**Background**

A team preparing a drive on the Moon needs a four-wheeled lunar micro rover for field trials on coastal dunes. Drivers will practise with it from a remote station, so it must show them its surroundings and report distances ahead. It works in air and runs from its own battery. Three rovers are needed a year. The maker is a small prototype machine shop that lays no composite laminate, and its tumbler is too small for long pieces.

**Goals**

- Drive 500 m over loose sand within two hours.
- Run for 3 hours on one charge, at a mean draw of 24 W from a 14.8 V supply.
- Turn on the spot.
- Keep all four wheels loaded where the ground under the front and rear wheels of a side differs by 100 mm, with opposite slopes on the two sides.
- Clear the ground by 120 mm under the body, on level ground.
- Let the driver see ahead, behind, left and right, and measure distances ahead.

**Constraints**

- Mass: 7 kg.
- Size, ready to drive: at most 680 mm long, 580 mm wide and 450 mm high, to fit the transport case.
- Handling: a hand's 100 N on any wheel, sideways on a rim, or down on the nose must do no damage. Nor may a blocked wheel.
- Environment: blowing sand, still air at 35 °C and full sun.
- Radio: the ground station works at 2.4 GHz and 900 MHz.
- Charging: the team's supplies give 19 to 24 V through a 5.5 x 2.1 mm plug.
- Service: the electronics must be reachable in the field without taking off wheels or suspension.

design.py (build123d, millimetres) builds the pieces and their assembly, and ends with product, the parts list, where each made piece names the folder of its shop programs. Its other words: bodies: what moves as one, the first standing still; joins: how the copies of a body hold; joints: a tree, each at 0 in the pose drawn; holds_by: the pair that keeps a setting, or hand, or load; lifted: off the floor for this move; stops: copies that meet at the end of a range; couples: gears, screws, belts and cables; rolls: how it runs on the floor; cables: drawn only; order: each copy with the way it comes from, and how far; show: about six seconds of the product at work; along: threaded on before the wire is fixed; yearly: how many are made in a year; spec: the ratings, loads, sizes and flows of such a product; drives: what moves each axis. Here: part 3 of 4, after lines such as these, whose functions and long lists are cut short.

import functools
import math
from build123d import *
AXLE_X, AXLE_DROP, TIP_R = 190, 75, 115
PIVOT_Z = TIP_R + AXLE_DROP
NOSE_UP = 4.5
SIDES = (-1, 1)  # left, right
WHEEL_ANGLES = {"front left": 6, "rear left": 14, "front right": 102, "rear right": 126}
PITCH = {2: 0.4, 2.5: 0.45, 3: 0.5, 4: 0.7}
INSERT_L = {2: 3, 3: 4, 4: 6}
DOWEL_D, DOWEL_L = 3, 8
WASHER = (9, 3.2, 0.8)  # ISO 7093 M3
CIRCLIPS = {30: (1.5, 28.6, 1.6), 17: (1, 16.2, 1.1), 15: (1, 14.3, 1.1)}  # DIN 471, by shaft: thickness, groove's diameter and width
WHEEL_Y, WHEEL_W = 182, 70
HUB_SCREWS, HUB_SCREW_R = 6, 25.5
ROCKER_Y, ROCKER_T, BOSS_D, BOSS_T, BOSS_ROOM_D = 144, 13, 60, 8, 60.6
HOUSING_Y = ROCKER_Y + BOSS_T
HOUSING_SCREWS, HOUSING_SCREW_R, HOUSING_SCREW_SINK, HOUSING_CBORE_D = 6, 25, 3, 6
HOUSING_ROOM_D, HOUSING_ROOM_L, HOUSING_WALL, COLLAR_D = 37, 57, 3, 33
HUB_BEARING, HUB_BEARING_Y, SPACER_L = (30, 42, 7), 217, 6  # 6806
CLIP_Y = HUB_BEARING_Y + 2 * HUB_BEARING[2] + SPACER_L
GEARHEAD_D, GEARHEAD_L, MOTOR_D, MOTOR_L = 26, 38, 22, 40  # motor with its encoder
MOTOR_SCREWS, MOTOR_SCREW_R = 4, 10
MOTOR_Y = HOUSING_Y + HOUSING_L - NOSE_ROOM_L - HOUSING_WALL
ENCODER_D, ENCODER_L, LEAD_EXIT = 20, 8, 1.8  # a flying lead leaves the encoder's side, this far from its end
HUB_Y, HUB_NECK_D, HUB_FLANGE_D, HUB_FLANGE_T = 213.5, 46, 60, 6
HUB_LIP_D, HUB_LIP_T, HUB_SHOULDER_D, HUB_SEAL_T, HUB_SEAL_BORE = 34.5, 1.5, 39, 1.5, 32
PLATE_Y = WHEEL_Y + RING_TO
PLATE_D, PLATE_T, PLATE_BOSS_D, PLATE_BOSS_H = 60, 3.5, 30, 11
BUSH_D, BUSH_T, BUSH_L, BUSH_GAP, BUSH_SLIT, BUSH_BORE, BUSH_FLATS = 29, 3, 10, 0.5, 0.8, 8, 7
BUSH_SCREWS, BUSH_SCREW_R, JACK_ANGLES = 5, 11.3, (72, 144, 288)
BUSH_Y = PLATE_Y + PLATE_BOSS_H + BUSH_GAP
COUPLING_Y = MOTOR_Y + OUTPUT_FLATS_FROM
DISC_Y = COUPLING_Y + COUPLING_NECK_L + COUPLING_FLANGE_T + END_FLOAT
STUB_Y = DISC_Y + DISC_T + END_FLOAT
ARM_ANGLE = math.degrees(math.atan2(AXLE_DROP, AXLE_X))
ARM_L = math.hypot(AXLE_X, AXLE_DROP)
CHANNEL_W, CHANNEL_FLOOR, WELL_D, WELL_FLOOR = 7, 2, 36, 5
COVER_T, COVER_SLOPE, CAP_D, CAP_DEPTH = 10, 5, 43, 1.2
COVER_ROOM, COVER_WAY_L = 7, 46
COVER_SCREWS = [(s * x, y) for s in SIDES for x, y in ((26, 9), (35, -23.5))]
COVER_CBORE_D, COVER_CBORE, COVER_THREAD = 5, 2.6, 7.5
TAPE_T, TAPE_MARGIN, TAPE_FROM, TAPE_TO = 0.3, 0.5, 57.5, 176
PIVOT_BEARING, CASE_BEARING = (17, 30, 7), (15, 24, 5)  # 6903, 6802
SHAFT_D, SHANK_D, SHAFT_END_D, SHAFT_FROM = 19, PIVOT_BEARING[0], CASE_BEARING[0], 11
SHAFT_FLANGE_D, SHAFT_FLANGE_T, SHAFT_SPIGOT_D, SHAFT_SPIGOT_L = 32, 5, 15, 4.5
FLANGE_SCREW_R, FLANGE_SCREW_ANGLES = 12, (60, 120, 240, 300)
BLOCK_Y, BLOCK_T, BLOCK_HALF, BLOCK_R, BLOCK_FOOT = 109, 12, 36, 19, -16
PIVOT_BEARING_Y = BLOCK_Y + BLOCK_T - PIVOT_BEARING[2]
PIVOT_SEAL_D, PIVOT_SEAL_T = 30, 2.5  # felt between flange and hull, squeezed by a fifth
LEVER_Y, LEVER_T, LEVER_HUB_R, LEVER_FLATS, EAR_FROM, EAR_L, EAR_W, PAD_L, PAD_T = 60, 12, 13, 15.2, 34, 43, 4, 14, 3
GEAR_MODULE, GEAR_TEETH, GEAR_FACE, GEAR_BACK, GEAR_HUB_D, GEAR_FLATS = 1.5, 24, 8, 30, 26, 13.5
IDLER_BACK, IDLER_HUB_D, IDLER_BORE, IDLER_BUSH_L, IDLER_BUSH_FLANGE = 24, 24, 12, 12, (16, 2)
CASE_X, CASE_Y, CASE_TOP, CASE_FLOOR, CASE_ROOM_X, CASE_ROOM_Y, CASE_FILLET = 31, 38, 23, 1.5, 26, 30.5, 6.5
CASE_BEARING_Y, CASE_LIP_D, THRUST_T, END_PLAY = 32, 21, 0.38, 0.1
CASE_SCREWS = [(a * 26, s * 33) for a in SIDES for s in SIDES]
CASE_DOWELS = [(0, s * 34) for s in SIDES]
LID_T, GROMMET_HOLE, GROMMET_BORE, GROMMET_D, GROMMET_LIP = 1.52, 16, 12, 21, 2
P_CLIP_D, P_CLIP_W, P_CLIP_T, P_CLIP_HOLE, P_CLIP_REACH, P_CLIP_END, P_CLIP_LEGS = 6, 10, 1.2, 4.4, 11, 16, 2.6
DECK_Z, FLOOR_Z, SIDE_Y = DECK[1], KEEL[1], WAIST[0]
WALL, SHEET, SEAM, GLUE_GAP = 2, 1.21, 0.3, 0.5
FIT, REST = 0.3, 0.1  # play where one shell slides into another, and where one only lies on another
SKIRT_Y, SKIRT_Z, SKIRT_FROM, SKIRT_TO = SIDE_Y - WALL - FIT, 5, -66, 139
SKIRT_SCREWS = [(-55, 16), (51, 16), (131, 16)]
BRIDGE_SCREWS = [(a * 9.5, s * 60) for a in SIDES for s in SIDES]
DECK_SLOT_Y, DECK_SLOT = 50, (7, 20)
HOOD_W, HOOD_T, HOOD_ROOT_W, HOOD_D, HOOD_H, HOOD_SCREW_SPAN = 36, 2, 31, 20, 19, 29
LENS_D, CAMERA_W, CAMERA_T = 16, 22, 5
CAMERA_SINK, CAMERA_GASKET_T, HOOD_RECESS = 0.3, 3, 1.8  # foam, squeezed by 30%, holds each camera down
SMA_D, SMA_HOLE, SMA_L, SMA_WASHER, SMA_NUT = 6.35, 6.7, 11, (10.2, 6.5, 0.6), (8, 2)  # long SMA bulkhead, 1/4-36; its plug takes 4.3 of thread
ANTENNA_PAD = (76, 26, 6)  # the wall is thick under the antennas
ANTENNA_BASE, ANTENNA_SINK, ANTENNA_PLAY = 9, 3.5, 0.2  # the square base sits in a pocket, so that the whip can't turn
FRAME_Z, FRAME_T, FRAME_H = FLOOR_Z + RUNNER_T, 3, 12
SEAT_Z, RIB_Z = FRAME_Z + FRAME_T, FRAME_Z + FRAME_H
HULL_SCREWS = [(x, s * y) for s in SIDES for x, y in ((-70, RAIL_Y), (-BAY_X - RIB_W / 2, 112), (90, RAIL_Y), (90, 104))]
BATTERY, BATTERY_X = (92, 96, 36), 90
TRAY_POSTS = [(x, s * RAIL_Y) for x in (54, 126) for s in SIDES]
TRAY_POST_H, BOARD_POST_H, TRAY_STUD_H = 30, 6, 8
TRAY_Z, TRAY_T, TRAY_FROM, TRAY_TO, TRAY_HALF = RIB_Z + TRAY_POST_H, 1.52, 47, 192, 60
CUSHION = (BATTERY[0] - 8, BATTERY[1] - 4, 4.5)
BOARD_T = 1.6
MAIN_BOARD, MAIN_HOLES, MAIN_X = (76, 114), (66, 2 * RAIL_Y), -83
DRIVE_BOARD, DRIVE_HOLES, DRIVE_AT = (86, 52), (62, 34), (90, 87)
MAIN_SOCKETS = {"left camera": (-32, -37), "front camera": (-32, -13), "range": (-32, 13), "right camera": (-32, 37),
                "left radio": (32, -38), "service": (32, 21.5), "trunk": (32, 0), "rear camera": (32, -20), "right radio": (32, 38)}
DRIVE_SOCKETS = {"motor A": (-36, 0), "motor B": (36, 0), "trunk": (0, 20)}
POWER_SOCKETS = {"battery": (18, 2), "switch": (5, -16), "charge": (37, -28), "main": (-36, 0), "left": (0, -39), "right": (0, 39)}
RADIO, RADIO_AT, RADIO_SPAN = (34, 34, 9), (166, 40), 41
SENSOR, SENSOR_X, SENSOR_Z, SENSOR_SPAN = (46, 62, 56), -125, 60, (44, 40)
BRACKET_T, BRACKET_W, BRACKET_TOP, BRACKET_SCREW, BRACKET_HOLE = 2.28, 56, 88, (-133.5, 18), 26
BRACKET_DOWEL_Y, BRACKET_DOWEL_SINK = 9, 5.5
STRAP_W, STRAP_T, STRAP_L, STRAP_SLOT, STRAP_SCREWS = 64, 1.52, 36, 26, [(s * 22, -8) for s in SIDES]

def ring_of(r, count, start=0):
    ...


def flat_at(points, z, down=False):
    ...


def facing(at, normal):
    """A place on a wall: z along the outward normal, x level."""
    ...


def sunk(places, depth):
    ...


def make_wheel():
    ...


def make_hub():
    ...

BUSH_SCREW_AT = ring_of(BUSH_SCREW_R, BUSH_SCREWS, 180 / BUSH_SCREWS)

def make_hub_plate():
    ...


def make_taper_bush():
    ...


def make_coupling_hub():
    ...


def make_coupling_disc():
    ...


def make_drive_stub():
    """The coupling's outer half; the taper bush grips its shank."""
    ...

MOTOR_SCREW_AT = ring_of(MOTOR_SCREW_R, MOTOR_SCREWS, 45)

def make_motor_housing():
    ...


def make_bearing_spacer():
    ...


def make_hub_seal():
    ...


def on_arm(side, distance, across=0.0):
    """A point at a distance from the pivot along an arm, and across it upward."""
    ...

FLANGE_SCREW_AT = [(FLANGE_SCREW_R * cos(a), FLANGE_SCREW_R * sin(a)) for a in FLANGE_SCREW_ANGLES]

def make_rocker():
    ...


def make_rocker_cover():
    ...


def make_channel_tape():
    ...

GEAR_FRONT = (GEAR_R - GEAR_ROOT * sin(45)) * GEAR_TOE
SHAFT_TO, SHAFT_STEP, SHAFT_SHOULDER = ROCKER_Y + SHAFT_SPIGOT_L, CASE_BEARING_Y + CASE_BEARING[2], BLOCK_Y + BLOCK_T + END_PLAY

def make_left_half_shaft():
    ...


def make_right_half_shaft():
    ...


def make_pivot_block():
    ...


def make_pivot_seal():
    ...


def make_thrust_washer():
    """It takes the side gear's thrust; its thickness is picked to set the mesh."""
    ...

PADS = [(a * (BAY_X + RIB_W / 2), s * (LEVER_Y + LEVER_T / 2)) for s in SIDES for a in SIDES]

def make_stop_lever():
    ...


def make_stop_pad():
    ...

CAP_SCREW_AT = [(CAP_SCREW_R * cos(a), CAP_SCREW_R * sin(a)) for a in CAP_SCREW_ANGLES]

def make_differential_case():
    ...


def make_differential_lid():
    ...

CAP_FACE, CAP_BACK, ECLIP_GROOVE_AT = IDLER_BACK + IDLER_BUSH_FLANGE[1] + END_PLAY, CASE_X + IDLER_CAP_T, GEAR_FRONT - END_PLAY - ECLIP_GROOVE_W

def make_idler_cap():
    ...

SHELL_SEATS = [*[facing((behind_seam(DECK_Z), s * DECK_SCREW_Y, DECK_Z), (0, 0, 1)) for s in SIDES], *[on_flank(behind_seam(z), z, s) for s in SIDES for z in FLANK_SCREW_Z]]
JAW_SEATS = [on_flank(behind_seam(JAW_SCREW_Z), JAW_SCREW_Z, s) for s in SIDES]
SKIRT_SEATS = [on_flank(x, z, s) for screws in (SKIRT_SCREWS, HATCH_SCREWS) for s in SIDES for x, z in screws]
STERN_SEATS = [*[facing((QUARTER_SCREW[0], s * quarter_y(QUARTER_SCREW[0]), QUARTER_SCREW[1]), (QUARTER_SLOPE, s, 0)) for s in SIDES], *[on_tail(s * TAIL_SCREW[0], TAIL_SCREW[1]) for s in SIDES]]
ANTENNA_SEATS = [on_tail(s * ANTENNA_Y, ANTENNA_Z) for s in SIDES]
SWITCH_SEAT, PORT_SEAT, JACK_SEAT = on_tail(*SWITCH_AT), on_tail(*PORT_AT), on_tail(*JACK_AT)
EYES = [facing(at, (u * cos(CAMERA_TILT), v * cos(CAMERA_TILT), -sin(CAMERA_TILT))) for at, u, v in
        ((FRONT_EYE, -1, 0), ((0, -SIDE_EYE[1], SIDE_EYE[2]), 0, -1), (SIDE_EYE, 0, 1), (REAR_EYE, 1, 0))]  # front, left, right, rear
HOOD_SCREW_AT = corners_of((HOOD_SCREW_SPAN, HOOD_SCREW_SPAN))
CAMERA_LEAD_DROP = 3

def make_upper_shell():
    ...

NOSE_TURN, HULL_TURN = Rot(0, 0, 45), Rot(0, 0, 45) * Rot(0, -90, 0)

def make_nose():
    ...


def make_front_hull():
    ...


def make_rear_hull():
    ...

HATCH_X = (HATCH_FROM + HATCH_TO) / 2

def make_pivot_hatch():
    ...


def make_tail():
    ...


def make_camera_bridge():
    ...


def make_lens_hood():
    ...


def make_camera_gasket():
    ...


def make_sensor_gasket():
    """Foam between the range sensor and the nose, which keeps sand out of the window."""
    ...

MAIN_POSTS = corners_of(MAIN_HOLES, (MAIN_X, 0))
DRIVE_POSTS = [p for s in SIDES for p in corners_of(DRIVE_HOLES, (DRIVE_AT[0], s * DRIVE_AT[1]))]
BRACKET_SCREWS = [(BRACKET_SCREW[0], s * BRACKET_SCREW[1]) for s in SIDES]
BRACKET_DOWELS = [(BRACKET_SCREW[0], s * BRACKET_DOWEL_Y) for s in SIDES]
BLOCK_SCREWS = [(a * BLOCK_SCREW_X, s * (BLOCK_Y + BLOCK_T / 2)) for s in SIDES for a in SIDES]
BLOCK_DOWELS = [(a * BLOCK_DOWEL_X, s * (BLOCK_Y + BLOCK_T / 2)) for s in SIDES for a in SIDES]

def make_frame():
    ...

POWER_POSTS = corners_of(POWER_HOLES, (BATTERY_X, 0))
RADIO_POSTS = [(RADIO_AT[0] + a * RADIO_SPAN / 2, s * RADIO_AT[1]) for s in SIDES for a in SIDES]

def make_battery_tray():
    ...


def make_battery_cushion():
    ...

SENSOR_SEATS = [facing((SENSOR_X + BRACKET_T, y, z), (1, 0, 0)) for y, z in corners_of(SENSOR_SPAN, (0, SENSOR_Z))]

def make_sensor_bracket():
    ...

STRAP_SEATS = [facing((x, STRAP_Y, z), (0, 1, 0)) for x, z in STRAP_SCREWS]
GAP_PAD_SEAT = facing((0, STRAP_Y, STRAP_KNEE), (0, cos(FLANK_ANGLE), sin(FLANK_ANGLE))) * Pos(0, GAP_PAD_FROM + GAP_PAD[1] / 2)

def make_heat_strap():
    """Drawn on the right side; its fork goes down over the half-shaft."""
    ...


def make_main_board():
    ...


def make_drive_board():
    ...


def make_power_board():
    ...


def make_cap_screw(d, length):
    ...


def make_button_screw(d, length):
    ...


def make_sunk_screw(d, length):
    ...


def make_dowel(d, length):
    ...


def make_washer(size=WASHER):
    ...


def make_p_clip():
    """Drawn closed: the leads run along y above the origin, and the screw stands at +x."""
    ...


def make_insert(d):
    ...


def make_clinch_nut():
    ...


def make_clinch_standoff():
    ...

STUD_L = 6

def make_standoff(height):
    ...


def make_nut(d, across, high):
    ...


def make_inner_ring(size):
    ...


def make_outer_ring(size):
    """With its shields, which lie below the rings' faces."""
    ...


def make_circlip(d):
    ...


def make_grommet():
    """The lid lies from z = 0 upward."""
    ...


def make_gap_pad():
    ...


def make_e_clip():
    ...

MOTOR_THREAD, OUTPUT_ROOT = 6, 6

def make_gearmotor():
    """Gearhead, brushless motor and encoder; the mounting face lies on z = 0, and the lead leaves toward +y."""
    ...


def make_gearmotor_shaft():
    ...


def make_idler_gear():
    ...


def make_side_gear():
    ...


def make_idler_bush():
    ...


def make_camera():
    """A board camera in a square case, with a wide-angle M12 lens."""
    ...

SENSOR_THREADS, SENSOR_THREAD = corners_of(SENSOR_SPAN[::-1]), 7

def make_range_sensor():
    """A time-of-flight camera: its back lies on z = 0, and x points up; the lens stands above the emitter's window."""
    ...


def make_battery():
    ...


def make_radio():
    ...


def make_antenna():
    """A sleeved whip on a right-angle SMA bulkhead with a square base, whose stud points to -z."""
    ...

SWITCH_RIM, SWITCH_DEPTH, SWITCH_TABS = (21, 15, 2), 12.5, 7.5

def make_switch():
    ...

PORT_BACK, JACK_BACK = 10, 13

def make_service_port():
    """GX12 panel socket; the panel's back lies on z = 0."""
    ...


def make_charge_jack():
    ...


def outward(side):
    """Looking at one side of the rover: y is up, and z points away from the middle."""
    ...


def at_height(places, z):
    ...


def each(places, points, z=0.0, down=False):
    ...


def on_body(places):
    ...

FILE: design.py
PIVOT = Pos(0, 0, PIVOT_Z)
BODY = PIVOT * Rot(0, NOSE_UP, 0)
ROCKERS = [PIVOT * outward(s) for s in SIDES]
BEARERS = [BODY * outward(s) for s in SIDES]
STATIONS = [rocker * Pos(-s * a * AXLE_X, -AXLE_DROP) for s, rocker in zip(SIDES, ROCKERS) for a in SIDES]  # in the order of WHEEL_ANGLES
WHEELS = [station * Rot(0, 0, angle) for station, angle in zip(STATIONS, WHEEL_ANGLES.values())]
DRIVES = [station * Rot(0, 0, arm * 360 / HOUSING_SCREWS) for station, arm in zip(STATIONS, [-s * a for s in SIDES for a in SIDES])]  # turned by one screw, so that the lead looks along the arm
IDLERS = [BODY * facing((0, 0, 0), (a, 0, 0)) for a in SIDES]
TAPES = [rocker * Location((0, 0, ROCKER_Y + ROCKER_T + TAPE_T * (a < 0)), (0, 180 * (a < 0), -ARM_ANGLE)) for rocker in ROCKERS for a in SIDES]
STRAPS = [BODY * Rot(0, 0, 90 - 90 * s) for s in SIDES]
BOARD_Z, POWER_Z = RIB_Z + BOARD_POST_H, TRAY_Z + TRAY_STUD_H
MAIN_PLACE, POWER_PLACE = Pos(MAIN_X, 0, BOARD_Z), Pos(BATTERY_X, 0, POWER_Z)
DRIVE_PLACES = [Location((DRIVE_AT[0], s * DRIVE_AT[1], BOARD_Z), (0, 0, 90 + 90 * s)) for s in SIDES]
RADIO_PLACES = [Pos(RADIO_AT[0], s * RADIO_AT[1], POWER_Z) for s in SIDES]
SENSOR_PLACE = Plane((SENSOR_X, 0, SENSOR_Z), x_dir=(0, 0, 1), z_dir=(-1, 0, 0)).location
HOOD_SEATS = each(on_body(EYES), HOOD_SCREW_AT)
CAMERAS = at_height(on_body(EYES), -CAMERA_SINK)
INSERT_SEATS, CLINCH_SEATS = on_body(SHELL_SEATS + JAW_SEATS + STERN_SEATS), on_body(SKIRT_SEATS)
LID_Z, LID_SCREWS, CLIP_SCREWS = CASE_TOP + LID_T, CASE_SCREWS[:2], CASE_SCREWS[2:]
P_CLIPS = [Location((x, y + s * P_CLIP_REACH, LID_Z), (0, 0, -90 * s)) for s, (x, y) in zip(SIDES, CLIP_SCREWS)]

if __name__ == "__main__":
    cap, button, flush = make_cap_screw, make_button_screw, make_sunk_screw
    copies = lambda piece, places: [place * piece for place in places]
    hub_bearings = [wheel * Pos(0, 0, y) for wheel in WHEELS for y in (HUB_BEARING_Y, CLIP_Y - HUB_BEARING[2])]
    assembly = Compound(children=[
        BODY * Pos(0, 0, FRAME_Z) * make_frame(),  # Frame-1
        BODY * HULL_TURN.inverse() * make_front_hull(),  # Front hull-1
        BODY * HULL_TURN.inverse() * make_rear_hull(),  # Rear hull-1
        BODY * NOSE_TURN.inverse() * make_nose(),  # Nose-1
        BODY * make_upper_shell(),  # Upper shell-1
        BODY * make_tail(),  # Tail-1
        BODY * make_camera_bridge(),  # Camera bridge-1
        *copies(make_pivot_hatch(), [BODY * Pos(HATCH_X, 0, 0) * outward(s) * Pos(0, 0, SKIRT_Y) for s in SIDES]),  # Pivot hatch
        *copies(make_lens_hood(), on_body(EYES)),  # Lens hood
        *copies(make_camera(), CAMERAS),  # Camera
        *copies(make_camera_gasket(), CAMERAS),  # Camera gasket
        *copies(make_insert(2), HOOD_SEATS),  # Hood insert
        *copies(cap(2, 5), at_height(HOOD_SEATS, HOOD_T)),  # Hood screw
        *copies(make_insert(3), on_body(flat_at(BRIDGE_SCREWS, DECK_Z, down=True))),  # Bridge insert
        *copies(button(3, 5), on_body(flat_at(BRIDGE_SCREWS, DECK_Z - SHEET, down=True))),  # Bridge screw
        *copies(make_insert(4), on_body(sunk(SHELL_SEATS, SHEET + FIT) + sunk(JAW_SEATS + STERN_SEATS, WALL + FIT))),  # Seam insert
        *copies(make_clinch_nut(), [BODY * seat * Rot(180, 0, 0) for seat in sunk(SKIRT_SEATS, WALL + FIT + SHEET)]),  # Clinch nut
        *copies(button(4, 8), INSERT_SEATS),  # Seam screw
        *copies(button(4, 6), CLINCH_SEATS),  # Skirt screw
        *copies(make_washer(), on_body(flat_at(HULL_SCREWS, FLOOR_Z, down=True))),  # Belly washer
        *copies(button(3, 10), on_body(flat_at(HULL_SCREWS, FLOOR_Z - WASHER[2], down=True))),  # Belly screw
        *copies(make_antenna(), on_body(sunk(ANTENNA_SEATS, ANTENNA_SINK))),  # Antenna
        *copies(make_washer(SMA_WASHER), on_body(sunk(ANTENNA_SEATS, ANTENNA_PAD[2] + SMA_WASHER[2]))),  # Antenna washer
        *copies(make_nut(SMA_D, *SMA_NUT), on_body(sunk(ANTENNA_SEATS, ANTENNA_PAD[2] + SMA_WASHER[2] + SMA_NUT[1]))),  # Antenna nut
        BODY * SWITCH_SEAT * make_switch(),  # Main switch-1
        BODY * PORT_SEAT * Pos(0, 0, -WALL) * make_service_port(),  # Service port-1
        BODY * PORT_SEAT * Pos(0, 0, REST / 4) * make_nut(12, 14, 2),  # Port nut-1
        BODY * JACK_SEAT * make_charge_jack(),  # Charge jack-1
        BODY * JACK_SEAT * Pos(0, 0, -WALL - 2) * make_nut(8, 10, 2),  # Jack nut-1
        BODY * make_sensor_bracket(),  # Sensor bracket-1
        *copies(make_dowel(DOWEL_D, DOWEL_L), on_body(flat_at(BRACKET_DOWELS, RIB_Z - BRACKET_DOWEL_SINK))),  # Bracket dowel
        *copies(button(3, 8), on_body(flat_at(BRACKET_SCREWS, RIB_Z + BRACKET_T))),  # Bracket screw
        BODY * SENSOR_PLACE * make_range_sensor(),  # Range sensor-1
        BODY * SENSOR_PLACE * Location((0, 0, SENSOR[0]), (0, 0, 90)) * make_sensor_gasket(),  # Sensor gasket-1
        *copies(button(3, 8), on_body(SENSOR_SEATS)),  # Sensor screw
        BODY * Pos(BATTERY_X, 0, SEAT_Z) * make_battery(),  # Battery-1
        BODY * Pos(BATTERY_X, 0, TRAY_Z - CUSHION[2]) * make_battery_cushion(),  # Battery cushion-1
        *copies(make_standoff(TRAY_POST_H), on_body(flat_at(TRAY_POSTS, RIB_Z))),  # Tray post
        BODY * Pos(0, 0, TRAY_Z) * make_battery_tray(),  # Battery tray-1
        *copies(button(3, 8), on_body(flat_at(TRAY_POSTS, TRAY_Z + TRAY_T))),  # Tray screw
        *copies(make_clinch_standoff(), on_body(flat_at(POWER_POSTS + RADIO_POSTS, TRAY_Z))),  # Tray standoff
        *copies(make_standoff(BOARD_POST_H), on_body(flat_at(MAIN_POSTS + DRIVE_POSTS, RIB_Z))),  # Board post
        BODY * MAIN_PLACE * make_main_board(),  # Main board-1
        *copies(make_drive_board(), on_body(DRIVE_PLACES)),  # Drive board
        BODY * POWER_PLACE * make_power_board(),  # Power board-1
        *copies(make_radio(), on_body(RADIO_PLACES)),  # Radio
        *copies(button(3, 5), on_body(flat_at(MAIN_POSTS + DRIVE_POSTS, BOARD_Z + BOARD_T) + flat_at(POWER_POSTS + RADIO_POSTS, POWER_Z + BOARD_T))),  # Board screw
        BODY * make_differential_case(),  # Differential case-1
        BODY * Pos(0, 0, CASE_TOP) * make_differential_lid(),  # Differential lid-1
        BODY * Pos(0, 0, CASE_TOP) * make_grommet(),  # Lid grommet-1
        *copies(button(3, 8), on_body(flat_at(LID_SCREWS, LID_Z))),  # Lid screw
        *copies(make_p_clip(), on_body(P_CLIPS)),  # Lead clip
        *copies(make_washer(), on_body(flat_at(CLIP_SCREWS, LID_Z + P_CLIP_LEGS))),  # Clip washer
        *copies(button(3, 10), on_body(flat_at(CLIP_SCREWS, LID_Z + P_CLIP_LEGS + WASHER[2]))),  # Clip screw
        *copies(make_pivot_block(), at_height(BEARERS, BLOCK_Y)),  # Pivot block
        *copies(make_dowel(DOWEL_D, DOWEL_L), on_body(flat_at(BLOCK_DOWELS + CASE_DOWELS, FRAME_Z))),  # Frame dowel
        *copies(flush(3, 10), on_body(flat_at(BLOCK_SCREWS + CASE_SCREWS, FRAME_Z, down=True))),  # Foot screw
        *copies(make_pivot_seal(), at_height(BEARERS, ROCKER_Y - SHAFT_FLANGE_T - PIVOT_SEAL_T)),  # Pivot seal
        *copies(make_outer_ring(PIVOT_BEARING), at_height(BEARERS, PIVOT_BEARING_Y)),  # Pivot bearing outer ring
        *copies(make_inner_ring(PIVOT_BEARING), at_height(BEARERS, PIVOT_BEARING_Y)),  # Pivot bearing inner ring
        *copies(make_heat_strap(), STRAPS),  # Heat strap
        *copies(button(3, 8), [strap * seat for strap in STRAPS for seat in STRAP_SEATS]),  # Strap screw
        *copies(make_gap_pad(), [strap * GAP_PAD_SEAT for strap in STRAPS]),  # Gap pad
        *copies(make_outer_ring(CASE_BEARING), at_height(BEARERS, CASE_BEARING_Y)),  # Case bearing outer ring
        *copies(make_inner_ring(CASE_BEARING), at_height(BEARERS, CASE_BEARING_Y)),  # Case bearing inner ring
        *copies(make_stop_pad(), on_body(flat_at(PADS, RIB_Z))),  # Stop pad
        *copies(make_stop_lever(), at_height(BEARERS, LEVER_Y)),  # Stop lever
        BEARERS[0] * make_left_half_shaft(),  # Left half-shaft-1
        BEARERS[1] * make_right_half_shaft(),  # Right half-shaft-1
        *copies(make_side_gear(), BEARERS),  # Side gear
        *copies(make_thrust_washer(), at_height(BEARERS, GEAR_BACK)),  # Thrust washer
        *copies(make_circlip(SHAFT_END_D), at_height(BEARERS, GEAR_FRONT - CIRCLIPS[SHAFT_END_D][0])),  # Gear circlip
        *copies(make_circlip(SHANK_D), at_height(BEARERS, LEVER_Y - CIRCLIPS[SHANK_D][0])),  # Lever circlip
        *copies(make_idler_gear(), [idler * Rot(0, 0, 180 / GEAR_TEETH) for idler in IDLERS]),  # Idler gear
        *copies(make_idler_bush(), at_height(IDLERS, IDLER_BACK)),  # Idler bush
        *copies(make_idler_cap(), IDLERS),  # Idler cap
        *copies(button(3, 8), each(IDLERS, CAP_SCREW_AT, CAP_BACK)),  # Cap screw
        *copies(make_e_clip(), [idler * Location((0, 0, ECLIP_GROOVE_AT), (0, 0, -90)) for idler in IDLERS]),  # E-clip
        *copies(make_rocker(), at_height(ROCKERS, ROCKER_Y)),  # Rocker
        *copies(make_dowel(DOWEL_D, DOWEL_L), each(ROCKERS, [(0, FLANGE_SCREW_R)], ROCKER_Y - DOWEL_L / 2)),  # Flange dowel
        *copies(cap(3, 10), each(ROCKERS, FLANGE_SCREW_AT, ROCKER_Y + WELL_FLOOR)),  # Flange screw
        *copies(make_rocker_cover(), at_height(ROCKERS, ROCKER_Y + ROCKER_T)),  # Rocker cover
        *copies(cap(2.5, 12), each(ROCKERS, COVER_SCREWS, ROCKER_Y + ROCKER_T + COVER_T - COVER_CBORE)),  # Cover screw
        *copies(make_channel_tape(), TAPES),  # Channel tape
        *copies(make_motor_housing(), at_height(DRIVES, HOUSING_Y)),  # Motor housing
        *copies(cap(3, 10), each(STATIONS, ring_of(HOUSING_SCREW_R, HOUSING_SCREWS), ROCKER_Y + HOUSING_SCREW_SINK, down=True)),  # Housing screw
        *copies(make_gearmotor(), at_height(DRIVES, MOTOR_Y)),  # Gearmotor
        *copies(make_gearmotor_shaft(), at_height(WHEELS, MOTOR_Y)),  # Gearmotor shaft
        *copies(cap(2.5, 8), each(DRIVES, MOTOR_SCREW_AT, MOTOR_Y + HOUSING_WALL)),  # Motor screw
        *copies(make_coupling_hub(), at_height(WHEELS, COUPLING_Y)),  # Coupling hub
        *copies(make_coupling_disc(), at_height(WHEELS, DISC_Y)),  # Coupling disc
        *copies(make_drive_stub(), at_height(WHEELS, STUB_Y)),  # Drive stub
        *copies(make_hub(), at_height(WHEELS, HUB_Y)),  # Hub
        *copies(make_hub_seal(), at_height(WHEELS, HUB_Y + HUB_LIP_T)),  # Hub seal
        *copies(make_outer_ring(HUB_BEARING), hub_bearings),  # Hub bearing outer ring
        *copies(make_inner_ring(HUB_BEARING), hub_bearings),  # Hub bearing inner ring
        *copies(make_bearing_spacer(), at_height(WHEELS, HUB_BEARING_Y + HUB_BEARING[2])),  # Bearing spacer
        *copies(make_circlip(HUB_BEARING[0]), at_height(STATIONS, CLIP_Y)),  # Circlip
        *copies(make_wheel(), at_height(WHEELS, WHEEL_Y)),  # Wheel
        *copies(make_hub_plate(), at_height(WHEELS, PLATE_Y)),  # Hub plate
        *copies(cap(3, 14), each(WHEELS, ring_of(HUB_SCREW_R, HUB_SCREWS), PLATE_Y + PLATE_T)),  # Wheel screw
        *copies(make_taper_bush(), at_height(WHEELS, BUSH_Y)),  # Taper bush
        *copies(cap(3, 10), each(WHEELS, BUSH_SCREW_AT, BUSH_Y + BUSH_T)),  # Bush screw
    ])


# ================================================================ product
def made(name, material, finish, **more):
    return {name: {"folder": name.lower().replace(" ", "_").replace("-", "_"), "material": material, "finish": finish, **more}}


def bought(name, sold_as, finish, **more):
    return {name: {"bought": sold_as, "finish": finish, **more}}


def thread(male, d, z0, z1, at=(0, 0), pitch=None):
    return {"male": male, "d": d, "pitch": pitch or PITCH[d], "from": [*at, z0], "to": [*at, z1]}


def of(name, k=0, count=1):
    """The names of the k-th set of count copies."""
    return [f"{name}-{k * count + n + 1}" for n in range(count)]


def point(place, at=(0, 0, 0)):
    return [round(v, 3) for v in (place * Pos(*at)).position]


def heading(place, way=(0, 0, 1)):
    return [round(v, 5) + 0 for v in ((place * Pos(*way)).position - place.position).normalized()]


def put(names, place, way, travel):
    return {"put": names, "from": heading(place, way), "travel": travel}


def one_by_one(names, places, travel, way=(0, 0, 1)):
    return [put([name], place, way, travel) for name, place in zip(names, places)]


def group(name, first, *steps):
    return {"group": name, "steps": [{"put": first}, *steps]}


OUT, IN, ABOVE, BELOW, AHEAD, ASTERN = (0, 0, 1), (0, 0, -1), (0, 0, 1), (0, 0, -1), (-1, 0, 0), (1, 0, 0)
SIDE_NAMES, WHEEL_NAMES = ("left", "right"), [f"{name} wheel" for name in WHEEL_ANGLES]
ROCKER_NAMES, IDLER_NAMES = [f"{name} rocker" for name in SIDE_NAMES], ("front idler", "rear idler")
ALLOY, HARD_ALLOY, SHEET_ALLOY, STAINLESS = "aluminium 6061-T6", "aluminium 7075-T6", "aluminium 5052-H32", "stainless steel 303"
BRIGHT, BLACK = "stainless steel", "blackened steel"
TOUGH_STEEL, BRONZE, PURE_ALLOY = "alloy steel 42CrMo4", "phosphor bronze", "aluminium 1050-H14"
GEARMOTOR = "brushless gear motor 15 V 12 W with Hall sensors and encoder, 26 mm, 850:1, flying lead"
HUB_BEARING_NAME = "thin section bearing 30 x 42 x 7, radial, 2.9 kN"
MITRE_GEAR = f"steel mitre gear, module {GEAR_MODULE}, {GEAR_TEETH} teeth"
GX12 = "GX aviation connector, 12 mm panel socket, 6 pins, 125 V, 3 A"
SMA_PITCH = 0.706


def circlip(name, d, grams):
    thick, root, width = CIRCLIPS[d]
    return bought(name, f"shaft circlip DIN 471 {d} x {thick}, groove {root} x {width}", BLACK, material="spring steel", grams=grams)


def standoff(name, height, grams):
    return bought(name, f"male-female hexagon standoff M3 x {height} + {STUD_L}, 5.5 across flats, brass", "brass", material="brass", grams=grams,
                  threads=[thread(True, 3, 0, -STUD_L), thread(False, 3, height, height - min(height - 1.5, 8))])


PIECES = [
    *[made(name, ALLOY, "aluminium") for name in ("Frame", "Differential case", "Pivot block", "Stop lever", "Rocker", "Rocker cover", "Motor housing", "Hub", "Bearing spacer", "Wheel", "Hub plate")],
    *[made(name, HARD_ALLOY, "aluminium") for name in ("Left half-shaft", "Right half-shaft", "Idler cap")],
    *[made(name, STAINLESS, BRIGHT) for name in ("Taper bush", "Drive stub")],
    made("Coupling hub", TOUGH_STEEL, BLACK),
    made("Heat strap", PURE_ALLOY, "aluminium"),
    *[made(name, "ABS", "chrome") for name in ("Nose", "Tail", "Front hull", "Rear hull", "Pivot hatch", "Camera bridge", "Lens hood")],
    made("Upper shell", SHEET_ALLOY, "polished aluminium"),
    *[made(name, SHEET_ALLOY, "aluminium") for name in ("Sensor bracket", "Battery tray", "Differential lid", "Channel tape")],
    *[made(name, "felt", "white felt") for name in ("Pivot seal", "Hub seal")],
    made("Stop pad", "rubber", "black rubber"),
    *[made(name, BRONZE, "bronze") for name in ("Thrust washer", "Coupling disc")],
    *[made(name, "foam", "dark grey foam") for name in ("Battery cushion", "Camera gasket", "Sensor gasket")],
    *[made(name, "FR4", "green plastic") for name in ("Main board", "Drive board", "Power board")],
    bought("Gearmotor", GEARMOTOR, "steel", material="steel", grams=168, threads=[thread(False, 2.5, 0, -MOTOR_THREAD, at) for at in MOTOR_SCREW_AT]),
    bought("Gearmotor shaft", GEARMOTOR, "steel", material="steel", grams=4),
    bought("Hub bearing outer ring", HUB_BEARING_NAME, "steel", material="bearing steel", grams=14.8),
    bought("Hub bearing inner ring", HUB_BEARING_NAME, "steel", material="bearing steel", grams=10.2),
    *[bought(f"{place} bearing {ring} ring", size, "steel") for place, size in (("Pivot", "BEARING 6903"), ("Case", "BEARING 6802")) for ring in ("outer", "inner")],
    bought("Side gear", f"{MITRE_GEAR}, bore {SHAFT_END_D} with two flats", "steel", material="steel C45"),
    bought("Idler gear", f"{MITRE_GEAR}, bore {IDLER_BORE}, short hub", "steel", material="steel C45"),
    bought("Idler bush", "flanged sintered bush 8 x 12 x 12, flange 16 x 2", "bronze", material="sintered bronze SINT-A50, oil-soaked", grams=6.1),
    circlip("Circlip", HUB_BEARING[0], 3.2),
    circlip("Lever circlip", SHANK_D, 0.83),
    circlip("Gear circlip", SHAFT_END_D, 0.72),
    bought("Lid grommet", "rubber grommet for a 16 mm hole, 16 x 12, 1.5 mm panel", "black rubber", material="rubber", grams=1.4, flexible=True),
    bought("Gap pad", "soft thermal gap pad 60 x 30 x 3, silicone, 3 W/mK, sticky on one side", "grey rubber", material="silicone", grams=15),
    bought("E-clip", "DIN6799 7", BLACK),
    bought("Battery", "lithium-ion battery pack 14.8 V 5.4 Ah 80 Wh, 8 A, with protection circuit, discharge cut-off at the cells' temperature limit, balancer and two thermistors", "blue plastic", material="plastic", grams=473),
    bought("Camera", "5 megapixel USB camera 5 V 1 W with M12 wide-angle lens", "black plastic", material="plastic", grams=10),
    bought("Range sensor", "infrared time-of-flight camera, USB, 5 V 3 W", "black plastic", material="aluminium", grams=200, threads=[thread(False, 3, 0, SENSOR_THREAD, at) for at in SENSOR_THREADS]),
    bought("Radio", "radio modem module 5 V 1.5 W, one for 2.4 GHz and one for 900 MHz", "tin", material="FR4", grams=14),
    bought("Antenna", f"sleeved whip antenna on a right-angle SMA bulkhead, square base, thread {SMA_L} long", "silver plastic", material="plastic", grams=16, threads=[thread(True, SMA_D, 0, -SMA_L, pitch=SMA_PITCH)]),
    bought("Antenna washer", "toothed lock washer for an SMA bulkhead, 10.2 x 0.6", "brass", material="phosphor bronze", grams=0.2),
    bought("Antenna nut", "SMA bulkhead nut 1/4-36", "brass", material="brass", grams=0.4, threads=[thread(False, SMA_D, 0, SMA_NUT[1], pitch=SMA_PITCH)]),
    bought("Main switch", "rectangular rocker switch 21 x 15, cut-out 19.2 x 13, 1-pole, 10 A", "black plastic", material="PA6", grams=4),
    bought("Service port", GX12, "nickel", material="zinc", grams=6.3, threads=[thread(True, 12, 0, 9.5, pitch=1)]),
    bought("Port nut", "panel nut M12 x 1, 14 across flats", "nickel", material="brass", grams=1, threads=[thread(False, 12, 0, 2, pitch=1)]),
    bought("Charge jack", "JACK 5.5x2.1", "nickel"),
    bought("Jack nut", "panel nut M8 x 1, 10 across flats", "nickel", material="brass", grams=0.6, threads=[thread(False, 8, 0, 2, pitch=1)]),
    standoff("Tray post", TRAY_POST_H, 6.6),
    standoff("Board post", BOARD_POST_H, 1.4),
    bought("Tray standoff", f"STANDOFF M3x{TRAY_STUD_H}", "steel"),
    bought("Clinch nut", "CLINCH M4", "steel"),
    *[bought(f"{name} insert", f"INSERT M{d}x{INSERT_L[d]}", "brass") for name, d in (("Hood", 2), ("Bridge", 3), ("Seam", 4))],
    *[bought(f"{name} dowel", f"ISO2338 {DOWEL_D}x{DOWEL_L}", "steel") for name in ("Frame", "Flange", "Bracket")],
    *[bought(f"{name} washer", "large or penny washer ISO7093 M3, 9 x 0.8, zinc steel", "zinc steel", material="mild steel", grams=0.35) for name in ("Belly", "Clip")],
    bought("Lead clip", f"nylon P-clip {P_CLIP_D} mm, {P_CLIP_W} wide, M4, black", "black plastic", material="PA6", grams=0.7),
    # Every screw has a nylon locking patch on its thread, which doesn't craze ABS as a liquid locker would
    *[bought(f"{name} screw", size, BLACK) for name, size in (
        ("Wheel", "ISO4762 M3x14"), ("Bush", "ISO4762 M3x10"), ("Housing", "ISO4762 M3x10"), ("Flange", "ISO4762 M3x10"), ("Cover", "ISO4762 M2.5x12"))],
    *[bought(f"{name} screw", size, BRIGHT) for name, size in (
        ("Hood", "ISO4762 M2x5"), ("Seam", "ISO7380 M4x8"), ("Skirt", "ISO7380 M4x6"), ("Bridge", "ISO7380 M3x5"), ("Board", "ISO7380 M3x5"), ("Belly", "ISO7380 M3x10"), ("Bracket", "ISO7380 M3x8"),
        ("Sensor", "ISO7380 M3x8"), ("Clip", "ISO7380 M3x10"), ("Tray", "ISO7380 M3x8"), ("Lid", "ISO7380 M3x8"), ("Foot", "ISO10642 M3x10"), ("Motor", "ISO4762 M2.5x8"),
        ("Cap", "ISO7380 M3x8"), ("Strap", "ISO7380 M3x8"))],
]
HALF_SHAFTS = ["Left half-shaft-1", "Right half-shaft-1"]
EYE_SHELLS = ["Nose-1", "Camera bridge-1", "Camera bridge-1", "Tail-1"]
SEAM_INSERTS, SEAM_SCREWS, CLINCH_SCREWS = of("Seam insert", 0, len(INSERT_SEATS)), of("Seam screw", 0, len(INSERT_SEATS)), of("Skirt screw", 0, len(CLINCH_SEATS))
NOSE_INSERTS, HULL_CLINCHES = len(SHELL_SEATS + JAW_SEATS), 2 * len(SKIRT_SCREWS)
CLINCH_NUTS, TRAY_STANDOFFS = of("Clinch nut", 0, len(SKIRT_SEATS)), of("Tray standoff", 0, len(POWER_POSTS + RADIO_POSTS))
FRAME_DOWELS = of("Frame dowel", 0, len(BLOCK_DOWELS + CASE_DOWELS))


def sets(k, counts):
    return [name for piece, count in counts.items() for name in of(piece, k, count)]


def rocker_body(k):
    return [HALF_SHAFTS[k], *sets(k, {
        "Side gear": 1, "Thrust washer": 1, "Gear circlip": 1, "Lever circlip": 1, "Case bearing inner ring": 1, "Pivot bearing inner ring": 1, "Stop lever": 1, "Pivot seal": 1, "Rocker": 1, "Flange dowel": 1,
        "Flange screw": len(FLANGE_SCREW_AT), "Rocker cover": 1, "Cover screw": len(COVER_SCREWS), "Channel tape": 2, "Motor housing": 2, "Housing screw": 2 * HOUSING_SCREWS,
        "Gearmotor": 2, "Motor screw": 2 * MOTOR_SCREWS, "Hub bearing inner ring": 4, "Circlip": 2})]


def wheel_body(k):
    return sets(k, {"Wheel": 1, "Gearmotor shaft": 1, "Hub": 1, "Hub seal": 1, "Hub bearing outer ring": 2, "Bearing spacer": 1, "Hub plate": 1, "Wheel screw": HUB_SCREWS, "Taper bush": 1, "Bush screw": BUSH_SCREWS,
                    "Coupling hub": 1, "Coupling disc": 1, "Drive stub": 1})


def bearing(place, k):
    return of(f"{place} bearing outer ring", k) + of(f"{place} bearing inner ring", k)


def pairs(names, host, how):
    return [[name, host, how] for name in names]

JOINS = [
    ["Tail-1", "Upper shell-1", "glue"], ["Battery cushion-1", "Battery tray-1", "glue"], ["Sensor gasket-1", "Range sensor-1", "glue"], ["Main switch-1", "Rear hull-1", "snap"],
    ["Front hull-1", "Rear hull-1", "glue"], ["Nose-1", "Front hull-1", "glue"], ["Lid grommet-1", "Differential lid-1", "snap"], *pairs(of("Stop pad", 0, len(PADS)), "Frame-1", "glue"),
    # The knurled inserts are melted into the ABS, not pressed cold
    *pairs(SEAM_INSERTS[:NOSE_INSERTS], "Nose-1", "press"), *pairs(SEAM_INSERTS[NOSE_INSERTS:], "Tail-1", "press"),
    *pairs(of("Bridge insert", 0, len(BRIDGE_SCREWS)), "Camera bridge-1", "press"), *pairs(CLINCH_NUTS, "Upper shell-1", "press"),
    *pairs(TRAY_STANDOFFS, "Battery tray-1", "press"), *pairs(FRAME_DOWELS + of("Bracket dowel", 0, len(BRACKET_DOWELS)), "Frame-1", "press"),
    *[join for k, shell in enumerate(EYE_SHELLS) for join in pairs(of("Hood insert", k, 4), shell, "press")],
    *[join for k, shaft in enumerate(HALF_SHAFTS) for join in (
        [*of("Pivot seal", k), shaft, "glue"], [*of("Pivot bearing outer ring", k), *of("Pivot block", k), "press"],
        [*of("Case bearing outer ring", k), "Differential case-1", "press"], *pairs(sets(k, {"Gear circlip": 1, "Lever circlip": 1}), shaft, "snap"),
        [*of("Flange dowel", k), *of("Rocker", k), "press"], [*of("Gap pad", k), *of("Heat strap", k), "glue"],
        [*of("Idler bush", k), *of("Idler gear", k), "press"], *pairs(of("Channel tape", k, 2), *of("Rocker", k), "glue"))],
    *[join for k in range(len(WHEELS)) for join in (
        [*of("Hub seal", k), *of("Hub", k), "glue"], *pairs(of("Hub bearing outer ring", k, 2), *of("Hub", k), "press"), [*of("Circlip", k), *of("Motor housing", k), "snap"])],
]


# ---------------------------------------------------------------- order of assembly
def shaft_steps(k):
    """On the bench, everything slides onto a half-shaft from its small end."""
    at, name = BEARERS[k], SIDE_NAMES[k]
    return [group(f"{name} pivot", of("Pivot block", k), put(bearing("Pivot", k), at, OUT, 12)),
            group(f"{name} shaft", [HALF_SHAFTS[k]], put(of("Pivot seal", k), at, IN, 135), put([f"@{name} pivot"], at, IN, 115), put(of("Stop lever", k), at, IN, 65), put(of("Lever circlip", k), at, IN, 55))]


def idler_steps(k):
    at, name = IDLERS[k], IDLER_NAMES[k]
    return [group(name, of("Idler gear", k), put(of("Idler bush", k), at, OUT, 15)), group(f"{name} cap", of("Idler cap", k), put([f"@{name}"], at, IN, 20), put(of("E-clip", k), BODY, ABOVE, 30))]


def gear_steps(k):
    """The shaft goes in through its bearing; washer, gear and circlip are lowered into the middle of the case and pushed onto it, one by one."""
    at = BEARERS[k]
    from_inside = lambda name, slide: {"put": of(name, k), "path": [[slide * v for v in heading(at, IN)], [50 * v for v in heading(BODY, ABOVE)]]}
    return [put([f"@{SIDE_NAMES[k]} shaft"], at, OUT, 35), from_inside("Thrust washer", 25), from_inside("Side gear", 21), from_inside("Gear circlip", 10)]


def strap_steps(k):
    return [put(of("Heat strap", k), BODY, ABOVE, 50), put(of("Strap screw", k, len(STRAP_SCREWS)), BEARERS[k], OUT, 12), put(of("Gap pad", k), STRAPS[k] * GAP_PAD_SEAT, OUT, 10)]


def camera_steps(k):
    at = BODY * EYES[k]
    return [put(of("Hood insert", k, 4), at, OUT, 30), put(of("Camera", k), at, OUT, 30), put(of("Camera gasket", k), at, OUT, 30), put(of("Lens hood", k), at, OUT, 30), put(of("Hood screw", k, 4), at, OUT, 30)]


def drive_steps(k):
    at, name = STATIONS[k], WHEEL_NAMES[k]
    return [group(f"{name} hub", of("Hub", k), put(of("Hub seal", k), at, OUT, 30), put(bearing("Hub", 2 * k), at, OUT, 30), put(of("Bearing spacer", k), at, OUT, 25), put(bearing("Hub", 2 * k + 1), at, OUT, 15)),
            group(f"{name} drive", of("Motor housing", k), put(of("Gearmotor", k) + of("Gearmotor shaft", k), at, IN, 110), put(of("Motor screw", k, MOTOR_SCREWS), at, OUT, 15),
                  put([f"@{name} hub"], at, OUT, 45), put(of("Circlip", k), at, OUT, 20))]


def rocker_steps(k):
    at, ends = ROCKERS[k], (2 * k, 2 * k + 1)
    return [*[step for end in ends for step in drive_steps(end)],
            group(ROCKER_NAMES[k], of("Rocker", k), put(of("Flange dowel", k), at, IN, 10), *[put([f"@{WHEEL_NAMES[end]} drive"], at, OUT, 15) for end in ends], put(of("Housing screw", k, 2 * HOUSING_SCREWS), at, IN, 15)),
            put([f"@{ROCKER_NAMES[k]}"], at, OUT, 20), put(of("Flange screw", k, len(FLANGE_SCREW_AT)), at, OUT, 20), put(of("Rocker cover", k), at, OUT, 15),
            put(of("Cover screw", k, len(COVER_SCREWS)), at, OUT, 15), put(of("Channel tape", k, 2), at, OUT, 15)]


def wheel_steps(k):
    at, name = STATIONS[k], f"{WHEEL_NAMES[k]} plate"
    return [group(name, of("Hub plate", k), put(of("Drive stub", k), at, IN, 25), put(of("Taper bush", k), at, OUT, 20), put(of("Bush screw", k, BUSH_SCREWS), at, OUT, 15)),
            put(of("Coupling hub", k), at, OUT, 20), put(of("Coupling disc", k), at, OUT, 15), put(of("Wheel", k), at, OUT, 80), put([f"@{name}"], at, OUT, 25), put(of("Wheel screw", k, HUB_SCREWS), at, OUT, 20)]


ORDER = [
    {"put": ["Frame-1"]}, put(FRAME_DOWELS + of("Bracket dowel", 0, len(BRACKET_DOWELS)) + of("Stop pad", 0, len(PADS)), BODY, ABOVE, 20),
    *shaft_steps(0), *shaft_steps(1), *idler_steps(0), *idler_steps(1),
    group("axle", ["Differential case-1"], *[put(bearing("Case", k), at, OUT, 12) for k, at in enumerate(BEARERS)], *gear_steps(0), *gear_steps(1),
          *[step for k, at in enumerate(IDLERS) for step in (put([f"@{IDLER_NAMES[k]} cap"], at, OUT, 25), put(of("Cap screw", k, len(CAP_SCREW_AT)), at, OUT, 12))]),
    put(["@axle"], BODY, ABOVE, 30), put(of("Foot screw", 0, len(BLOCK_SCREWS + CASE_SCREWS)), BODY, BELOW, 15), *strap_steps(0), *strap_steps(1),
    put(["Sensor bracket-1"], BODY, ABOVE, 15), put(of("Bracket screw", 0, len(BRACKET_SCREWS)), BODY, ABOVE, 12),
    put(["Range sensor-1"], BODY, AHEAD, 15), put(of("Sensor screw", 0, len(SENSOR_SEATS)), BODY, ASTERN, 15), put(["Sensor gasket-1"], BODY, AHEAD, 10),
    put(of("Board post", 0, len(MAIN_POSTS + DRIVE_POSTS)), BODY, ABOVE, 15), put(of("Tray post", 0, len(TRAY_POSTS)), BODY, ABOVE, 15),
    put(["Main board-1", *of("Drive board", 0, 2)], BODY, ABOVE, 20), put(of("Board screw", 0, len(MAIN_POSTS + DRIVE_POSTS)), BODY, ABOVE, 15), put(["Battery-1"], BODY, ABOVE, 50),
    group("tray", ["Battery tray-1"], put(TRAY_STANDOFFS, BODY, BELOW, 15), put(["Battery cushion-1"], BODY, BELOW, 10)), put(["@tray"], BODY, ABOVE, 15),
    put(of("Tray screw", 0, len(TRAY_POSTS)), BODY, ABOVE, 15), put(["Power board-1", *of("Radio", 0, 2)], BODY, ABOVE, 15),
    put(of("Board screw", 0, len(MAIN_POSTS + DRIVE_POSTS + POWER_POSTS + RADIO_POSTS))[len(MAIN_POSTS + DRIVE_POSTS):], BODY, ABOVE, 15),
    group("rear hull", ["Rear hull-1"], put(["Main switch-1"], BODY * SWITCH_SEAT, OUT, 25), put(["Service port-1"], BODY * PORT_SEAT, IN, 15), put(["Port nut-1"], BODY * PORT_SEAT, OUT, 12),
          put(["Charge jack-1"], BODY * JACK_SEAT, OUT, 18), put(["Jack nut-1"], BODY * JACK_SEAT, IN, 14)),
    group("hull", ["Front hull-1"], put(["@rear hull"], BODY, ASTERN, 15)), put(["@hull"], BODY, BELOW, 100), *[put(of(name, 0, len(HULL_SCREWS)), BODY, BELOW, 15) for name in ("Belly washer", "Belly screw")],
    *rocker_steps(0), *rocker_steps(1),  # the motor leads go with their plugs straight through the half-shafts, and then through the lid
    group("lid", ["Differential lid-1"], put(["Lid grommet-1"], BODY, ABOVE, 10)), put(["@lid"], BODY, ABOVE, 15),
    *[put(of(name, 0, 2), BODY, ABOVE, 15) for name in ("Lid screw", "Lead clip", "Clip washer", "Clip screw")],
    group("nose", ["Nose-1"], *one_by_one(SEAM_INSERTS[:NOSE_INSERTS], INSERT_SEATS, 12), *camera_steps(0)), put(["@nose"], BODY, AHEAD, 110),
    group("tail", ["Tail-1"], *one_by_one(SEAM_INSERTS[NOSE_INSERTS:], INSERT_SEATS[NOSE_INSERTS:], 12), *camera_steps(3),
          put(of("Antenna", 0, 2), BODY * ANTENNA_SEATS[0], OUT, 18), *[put(of(name, 0, 2), BODY * ANTENNA_SEATS[0], IN, 12) for name in ("Antenna washer", "Antenna nut")]),
    group("bridge", ["Camera bridge-1"], put(of("Bridge insert", 0, len(BRIDGE_SCREWS)), BODY, BELOW, 12), *camera_steps(1), *camera_steps(2)),
    group("top", ["Upper shell-1"], *one_by_one(CLINCH_NUTS, CLINCH_SEATS, 10, IN), put(["@tail"], BODY, ASTERN, 40), put(["@bridge"], BODY, ABOVE, 30), put(of("Bridge screw", 0, len(BRIDGE_SCREWS)), BODY, BELOW, 15),
          *one_by_one(of("Pivot hatch", 0, 2), BEARERS, 10), *one_by_one(CLINCH_SCREWS[HULL_CLINCHES:], CLINCH_SEATS[HULL_CLINCHES:], 12)),  # the hatches lift off with the top, past the rockers
    put(["@top"], BODY, ABOVE, 160), *one_by_one(SEAM_SCREWS, INSERT_SEATS, 12), *one_by_one(CLINCH_SCREWS[:HULL_CLINCHES], CLINCH_SEATS, 12),
    *[step for k in range(len(WHEELS)) for step in wheel_steps(k)],
]

# ---------------------------------------------------------------- harness
PLUG_H = BOARD_T + 7
MOTOR_LEAD, POWER_LEAD, DATA_LEAD, COAX = 3, 4, 2.5, 2


def via(place, at, way, body="body"):
    return [body, point(place, at), heading(place, way)]


def leaving(board, socket):
    return via(board, (*socket, PLUG_H), ABOVE)


def entering(board, socket):
    return via(board, (*socket, PLUG_H), BELOW)


def lead(d, *through, finish="black rubber"):
    return {"d": d, "finish": finish, "through": list(through)}


def motor_lead(k):
    side, end, name = SIDES[k // 2], SIDES[k % 2], ROCKER_NAMES[k // 2]
    at, arm, bend = ROCKERS[k // 2], -side * end, 3 * MOTOR_LEAD + 0.5
    low, high, beside = MOTOR_Y - GEARHEAD_L - MOTOR_L + LEAD_EXIT, SHAFT_TO + bend, MOTOR_LEAD / 2 + 0.1
    inward, mouth = (*on_arm(arm, -1), 0), SHAFT_FROM + 1
    board, socket = DRIVE_PLACES[k // 2], DRIVE_SOCKETS["motor A" if arm < 0 else "motor B"]
    socket_x = DRIVE_AT[0] - side * socket[0]
    rise_y, rise_z, clip_z = side * (mouth - bend), LID_Z + GROMMET_LIP, LID_Z + P_CLIP_T + P_CLIP_D / 2
    clip_x, clip_y = CLIP_SCREWS[1][0], side * (CLIP_SCREWS[1][1] + P_CLIP_REACH - end * MOTOR_LEAD / 2)
    onward = [via(BODY, (socket_x, side * 68, 32), (0, side, 0))] if end < 0 else [via(BODY, (52, side * 50, clip_z + 6), (1, 0.8 * side, 0.2)), via(BODY, (110, side * DRIVE_AT[1], clip_z + 3), ASTERN)]
    return lead(MOTOR_LEAD, via(DRIVES[k], (0, ENCODER_D / 2, low), (0, 1, 0), name), via(at, (*on_arm(arm, ARM_L - BOSS_D / 2), low), inward, name),
                via(at, (*on_arm(arm, COVER_WAY_L + 14), low), inward, name), via(at, (*on_arm(arm, beside + bend), high), inward, name),
                via(at, (*on_arm(arm, beside), SHAFT_TO), IN, name), via(BEARERS[k // 2], (arm * beside, 0, LEVER_Y), IN, name),
                via(BODY, (end * beside, side * mouth, 0), (0, -side, 0)), via(BODY, (end * beside, rise_y, bend), ABOVE), via(BODY, (end * beside, rise_y, rise_z), ABOVE),
                via(BODY, (end * beside, rise_y + side * bend, rise_z + bend), (0, side, 0)),
                *[via(BODY, (clip_x + way * P_CLIP_W / 2, clip_y, clip_z), ASTERN) for way in SIDES], *onward,
                via(BODY, (socket_x, side * DRIVE_AT[1], 14), BELOW), entering(BODY * board, socket))


def side_camera_lead(side, name):
    socket, low = MAIN_SOCKETS[f"{name} camera"], DECK_Z + DATA_LEAD
    return lead(DATA_LEAD, via(CAMERAS[1 + (side > 0)], (0, -CAMERA_LEAD_DROP + 1, -CAMERA_T), IN), via(BODY, (0, side * (DECK_SLOT_Y + 8), low), (0, -side, 0)),
                via(BODY, (0, side * DECK_SLOT_Y, low - 8), BELOW), via(BODY, (-50, side * DECK_SLOT_Y, 105), AHEAD), via(BODY, (MAIN_X + socket[0], socket[1], 40), BELOW), entering(MAIN, socket))


def radio_leads(k, name):
    radio, socket, side = BODY * RADIO_PLACES[k], MAIN_SOCKETS[f"{name} radio"], SIDES[k]
    return [lead(DATA_LEAD, via(radio, (-10, 0, RADIO[2]), ABOVE), via(BODY, (RADIO_AT[0] - 45, side * 46, 68), AHEAD), via(BODY, (-15, side * 42, 62), AHEAD), entering(MAIN, socket)),
            lead(COAX, via(radio, (10, 0, RADIO[2]), ABOVE), via(BODY * ANTENNA_SEATS[k], (0, 0, -ANTENNA_SINK - SMA_L), OUT), finish="brown plastic")]


MAIN, POWER = BODY * MAIN_PLACE, BODY * POWER_PLACE
# Battery rail: protected pack, 14.8 V, 6.2 A at peak, through a 7.5 A fuse on the power board and then the main switch. The computers read its voltage and temperature.
# Charging: 19 to 24 V at the jack, through 2 A and a diode to a charger on the power board, 16.8 V, 1.5 A, which the pack's thermistor stops outside 0 to 45 C; it feeds in ahead of the switch.
# Motor rail: 14.8 V, 5.2 A at peak, behind two transistors that open when the computers' heartbeat stops; a trunk with a 3.5 A fuse and doubled pins takes it and the RS-485 bus to each drive board.
# Each drive board has two three-phase bridges, and a 5 V converter for its controller and the motors' sensors; one lead takes phases (1.3 A at peak), Hall and encoder signals to each gearmotor.
# Shorted phases brake a wheel; with the motor rail off, two resting contacts of a relay for each motor short them. A diode ahead of the bridges keeps a rolling wheel from feeding the relays' coils.
# Logic rail: converter on the power board behind a 2 A fuse, 5 V, 2.4 A, by the main trunk to the computers, and from the main board to four cameras, the range sensor and two radios.
# The service port reaches the computers' consoles. The rover has no stop button, brake or fan: the main switch cuts the motor and logic rails.
# Each gearmotor comes with its lead and a keyed 10-way plug of 8.8 x 4.9, which passes half-shaft and grommet beside the other leads; the leads twist over the shaft's length
# The leads to the top's cameras and antennas have 200 mm more, tied in a loop, so that it can be lifted and unplugged
CABLES = [
    *[motor_lead(k) for k in range(len(WHEELS))],
    lead(POWER_LEAD, via(BODY, (BATTERY_X + BATTERY[0] / 2, 0, -4), ASTERN), via(BODY, (150, 0, 10), ABOVE), via(BODY, (150, 0, 36), ABOVE), via(BODY, (134, 2, 52), AHEAD), entering(POWER, POWER_SOCKETS["battery"]), finish="red rubber"),
    lead(POWER_LEAD, via(BODY * SWITCH_SEAT, (3.5, 0, -SWITCH_DEPTH - SWITCH_TABS), IN), via(BODY, (116, -16, 54), AHEAD), entering(POWER, POWER_SOCKETS["switch"]), finish="red rubber"),
    lead(DATA_LEAD, via(BODY * JACK_SEAT, (0, 0, -JACK_BACK), IN), via(BODY, (186, -68, 40), (-1, 0.3, 1)), via(BODY, (142, -34, 52), (-1, 0.4, 0)), entering(POWER, POWER_SOCKETS["charge"]), finish="red rubber"),
    *[lead(POWER_LEAD, leaving(POWER, POWER_SOCKETS[name]), via(BODY, (BATTERY_X, s * 53, 47), (0, s, 0)), via(BODY, (BATTERY_X, s * (DRIVE_AT[1] - DRIVE_SOCKETS["trunk"][1]), 32), BELOW), entering(BODY * board, DRIVE_SOCKETS["trunk"]))
      for s, name, board in zip(SIDES, SIDE_NAMES, DRIVE_PLACES)],
    lead(POWER_LEAD, leaving(POWER, POWER_SOCKETS["main"]), via(BODY, (34, 0, 52), AHEAD), via(BODY, (-26, 0, 48), AHEAD), via(BODY, (-51, 0, 22), BELOW), entering(MAIN, MAIN_SOCKETS["trunk"])),
    lead(DATA_LEAD, via(BODY * PORT_SEAT, (0, 0, -WALL - PORT_BACK), IN), via(BODY, (140, 16, 62), AHEAD), via(BODY, (-20, 20, 56), AHEAD), entering(MAIN, MAIN_SOCKETS["service"])),
    lead(DATA_LEAD, via(BODY * SENSOR_PLACE, (0, 0, 0), IN), via(BODY, (-112, 4, 46), BELOW), entering(MAIN, MAIN_SOCKETS["range"])),
    lead(DATA_LEAD, via(CAMERAS[0], (0, -CAMERA_LEAD_DROP, -CAMERA_T), IN), via(BODY * EYES[0], (0, -CAMERA_LEAD_DROP - 8, -CAMERA_T - 8), (0, -1, 0)),
         via(BODY * EYES[0], (0, -32, -CAMERA_T - 10), (0, -1, -0.4)), via(BODY, (-135, -10, 102), ASTERN), via(BODY, (-113, -13, 78), BELOW), entering(MAIN, MAIN_SOCKETS["front camera"])),
    *[side_camera_lead(s, name) for s, name in zip(SIDES, SIDE_NAMES)],
    lead(DATA_LEAD, via(CAMERAS[3], (0, -CAMERA_LEAD_DROP, -CAMERA_T), IN), via(BODY * EYES[3], (0, -CAMERA_LEAD_DROP - 8, -CAMERA_T - 8), (0, -1, 0)),
         via(BODY * EYES[3], (0, -36, -CAMERA_T - 8), (0, -1, 0)), via(BODY, (150, -12, 85), AHEAD), via(BODY, (-15, -20, 60), AHEAD), entering(MAIN, MAIN_SOCKETS["rear camera"])),
    *[cable for k, name in enumerate(SIDE_NAMES) for cable in radio_leads(k, name)],
]
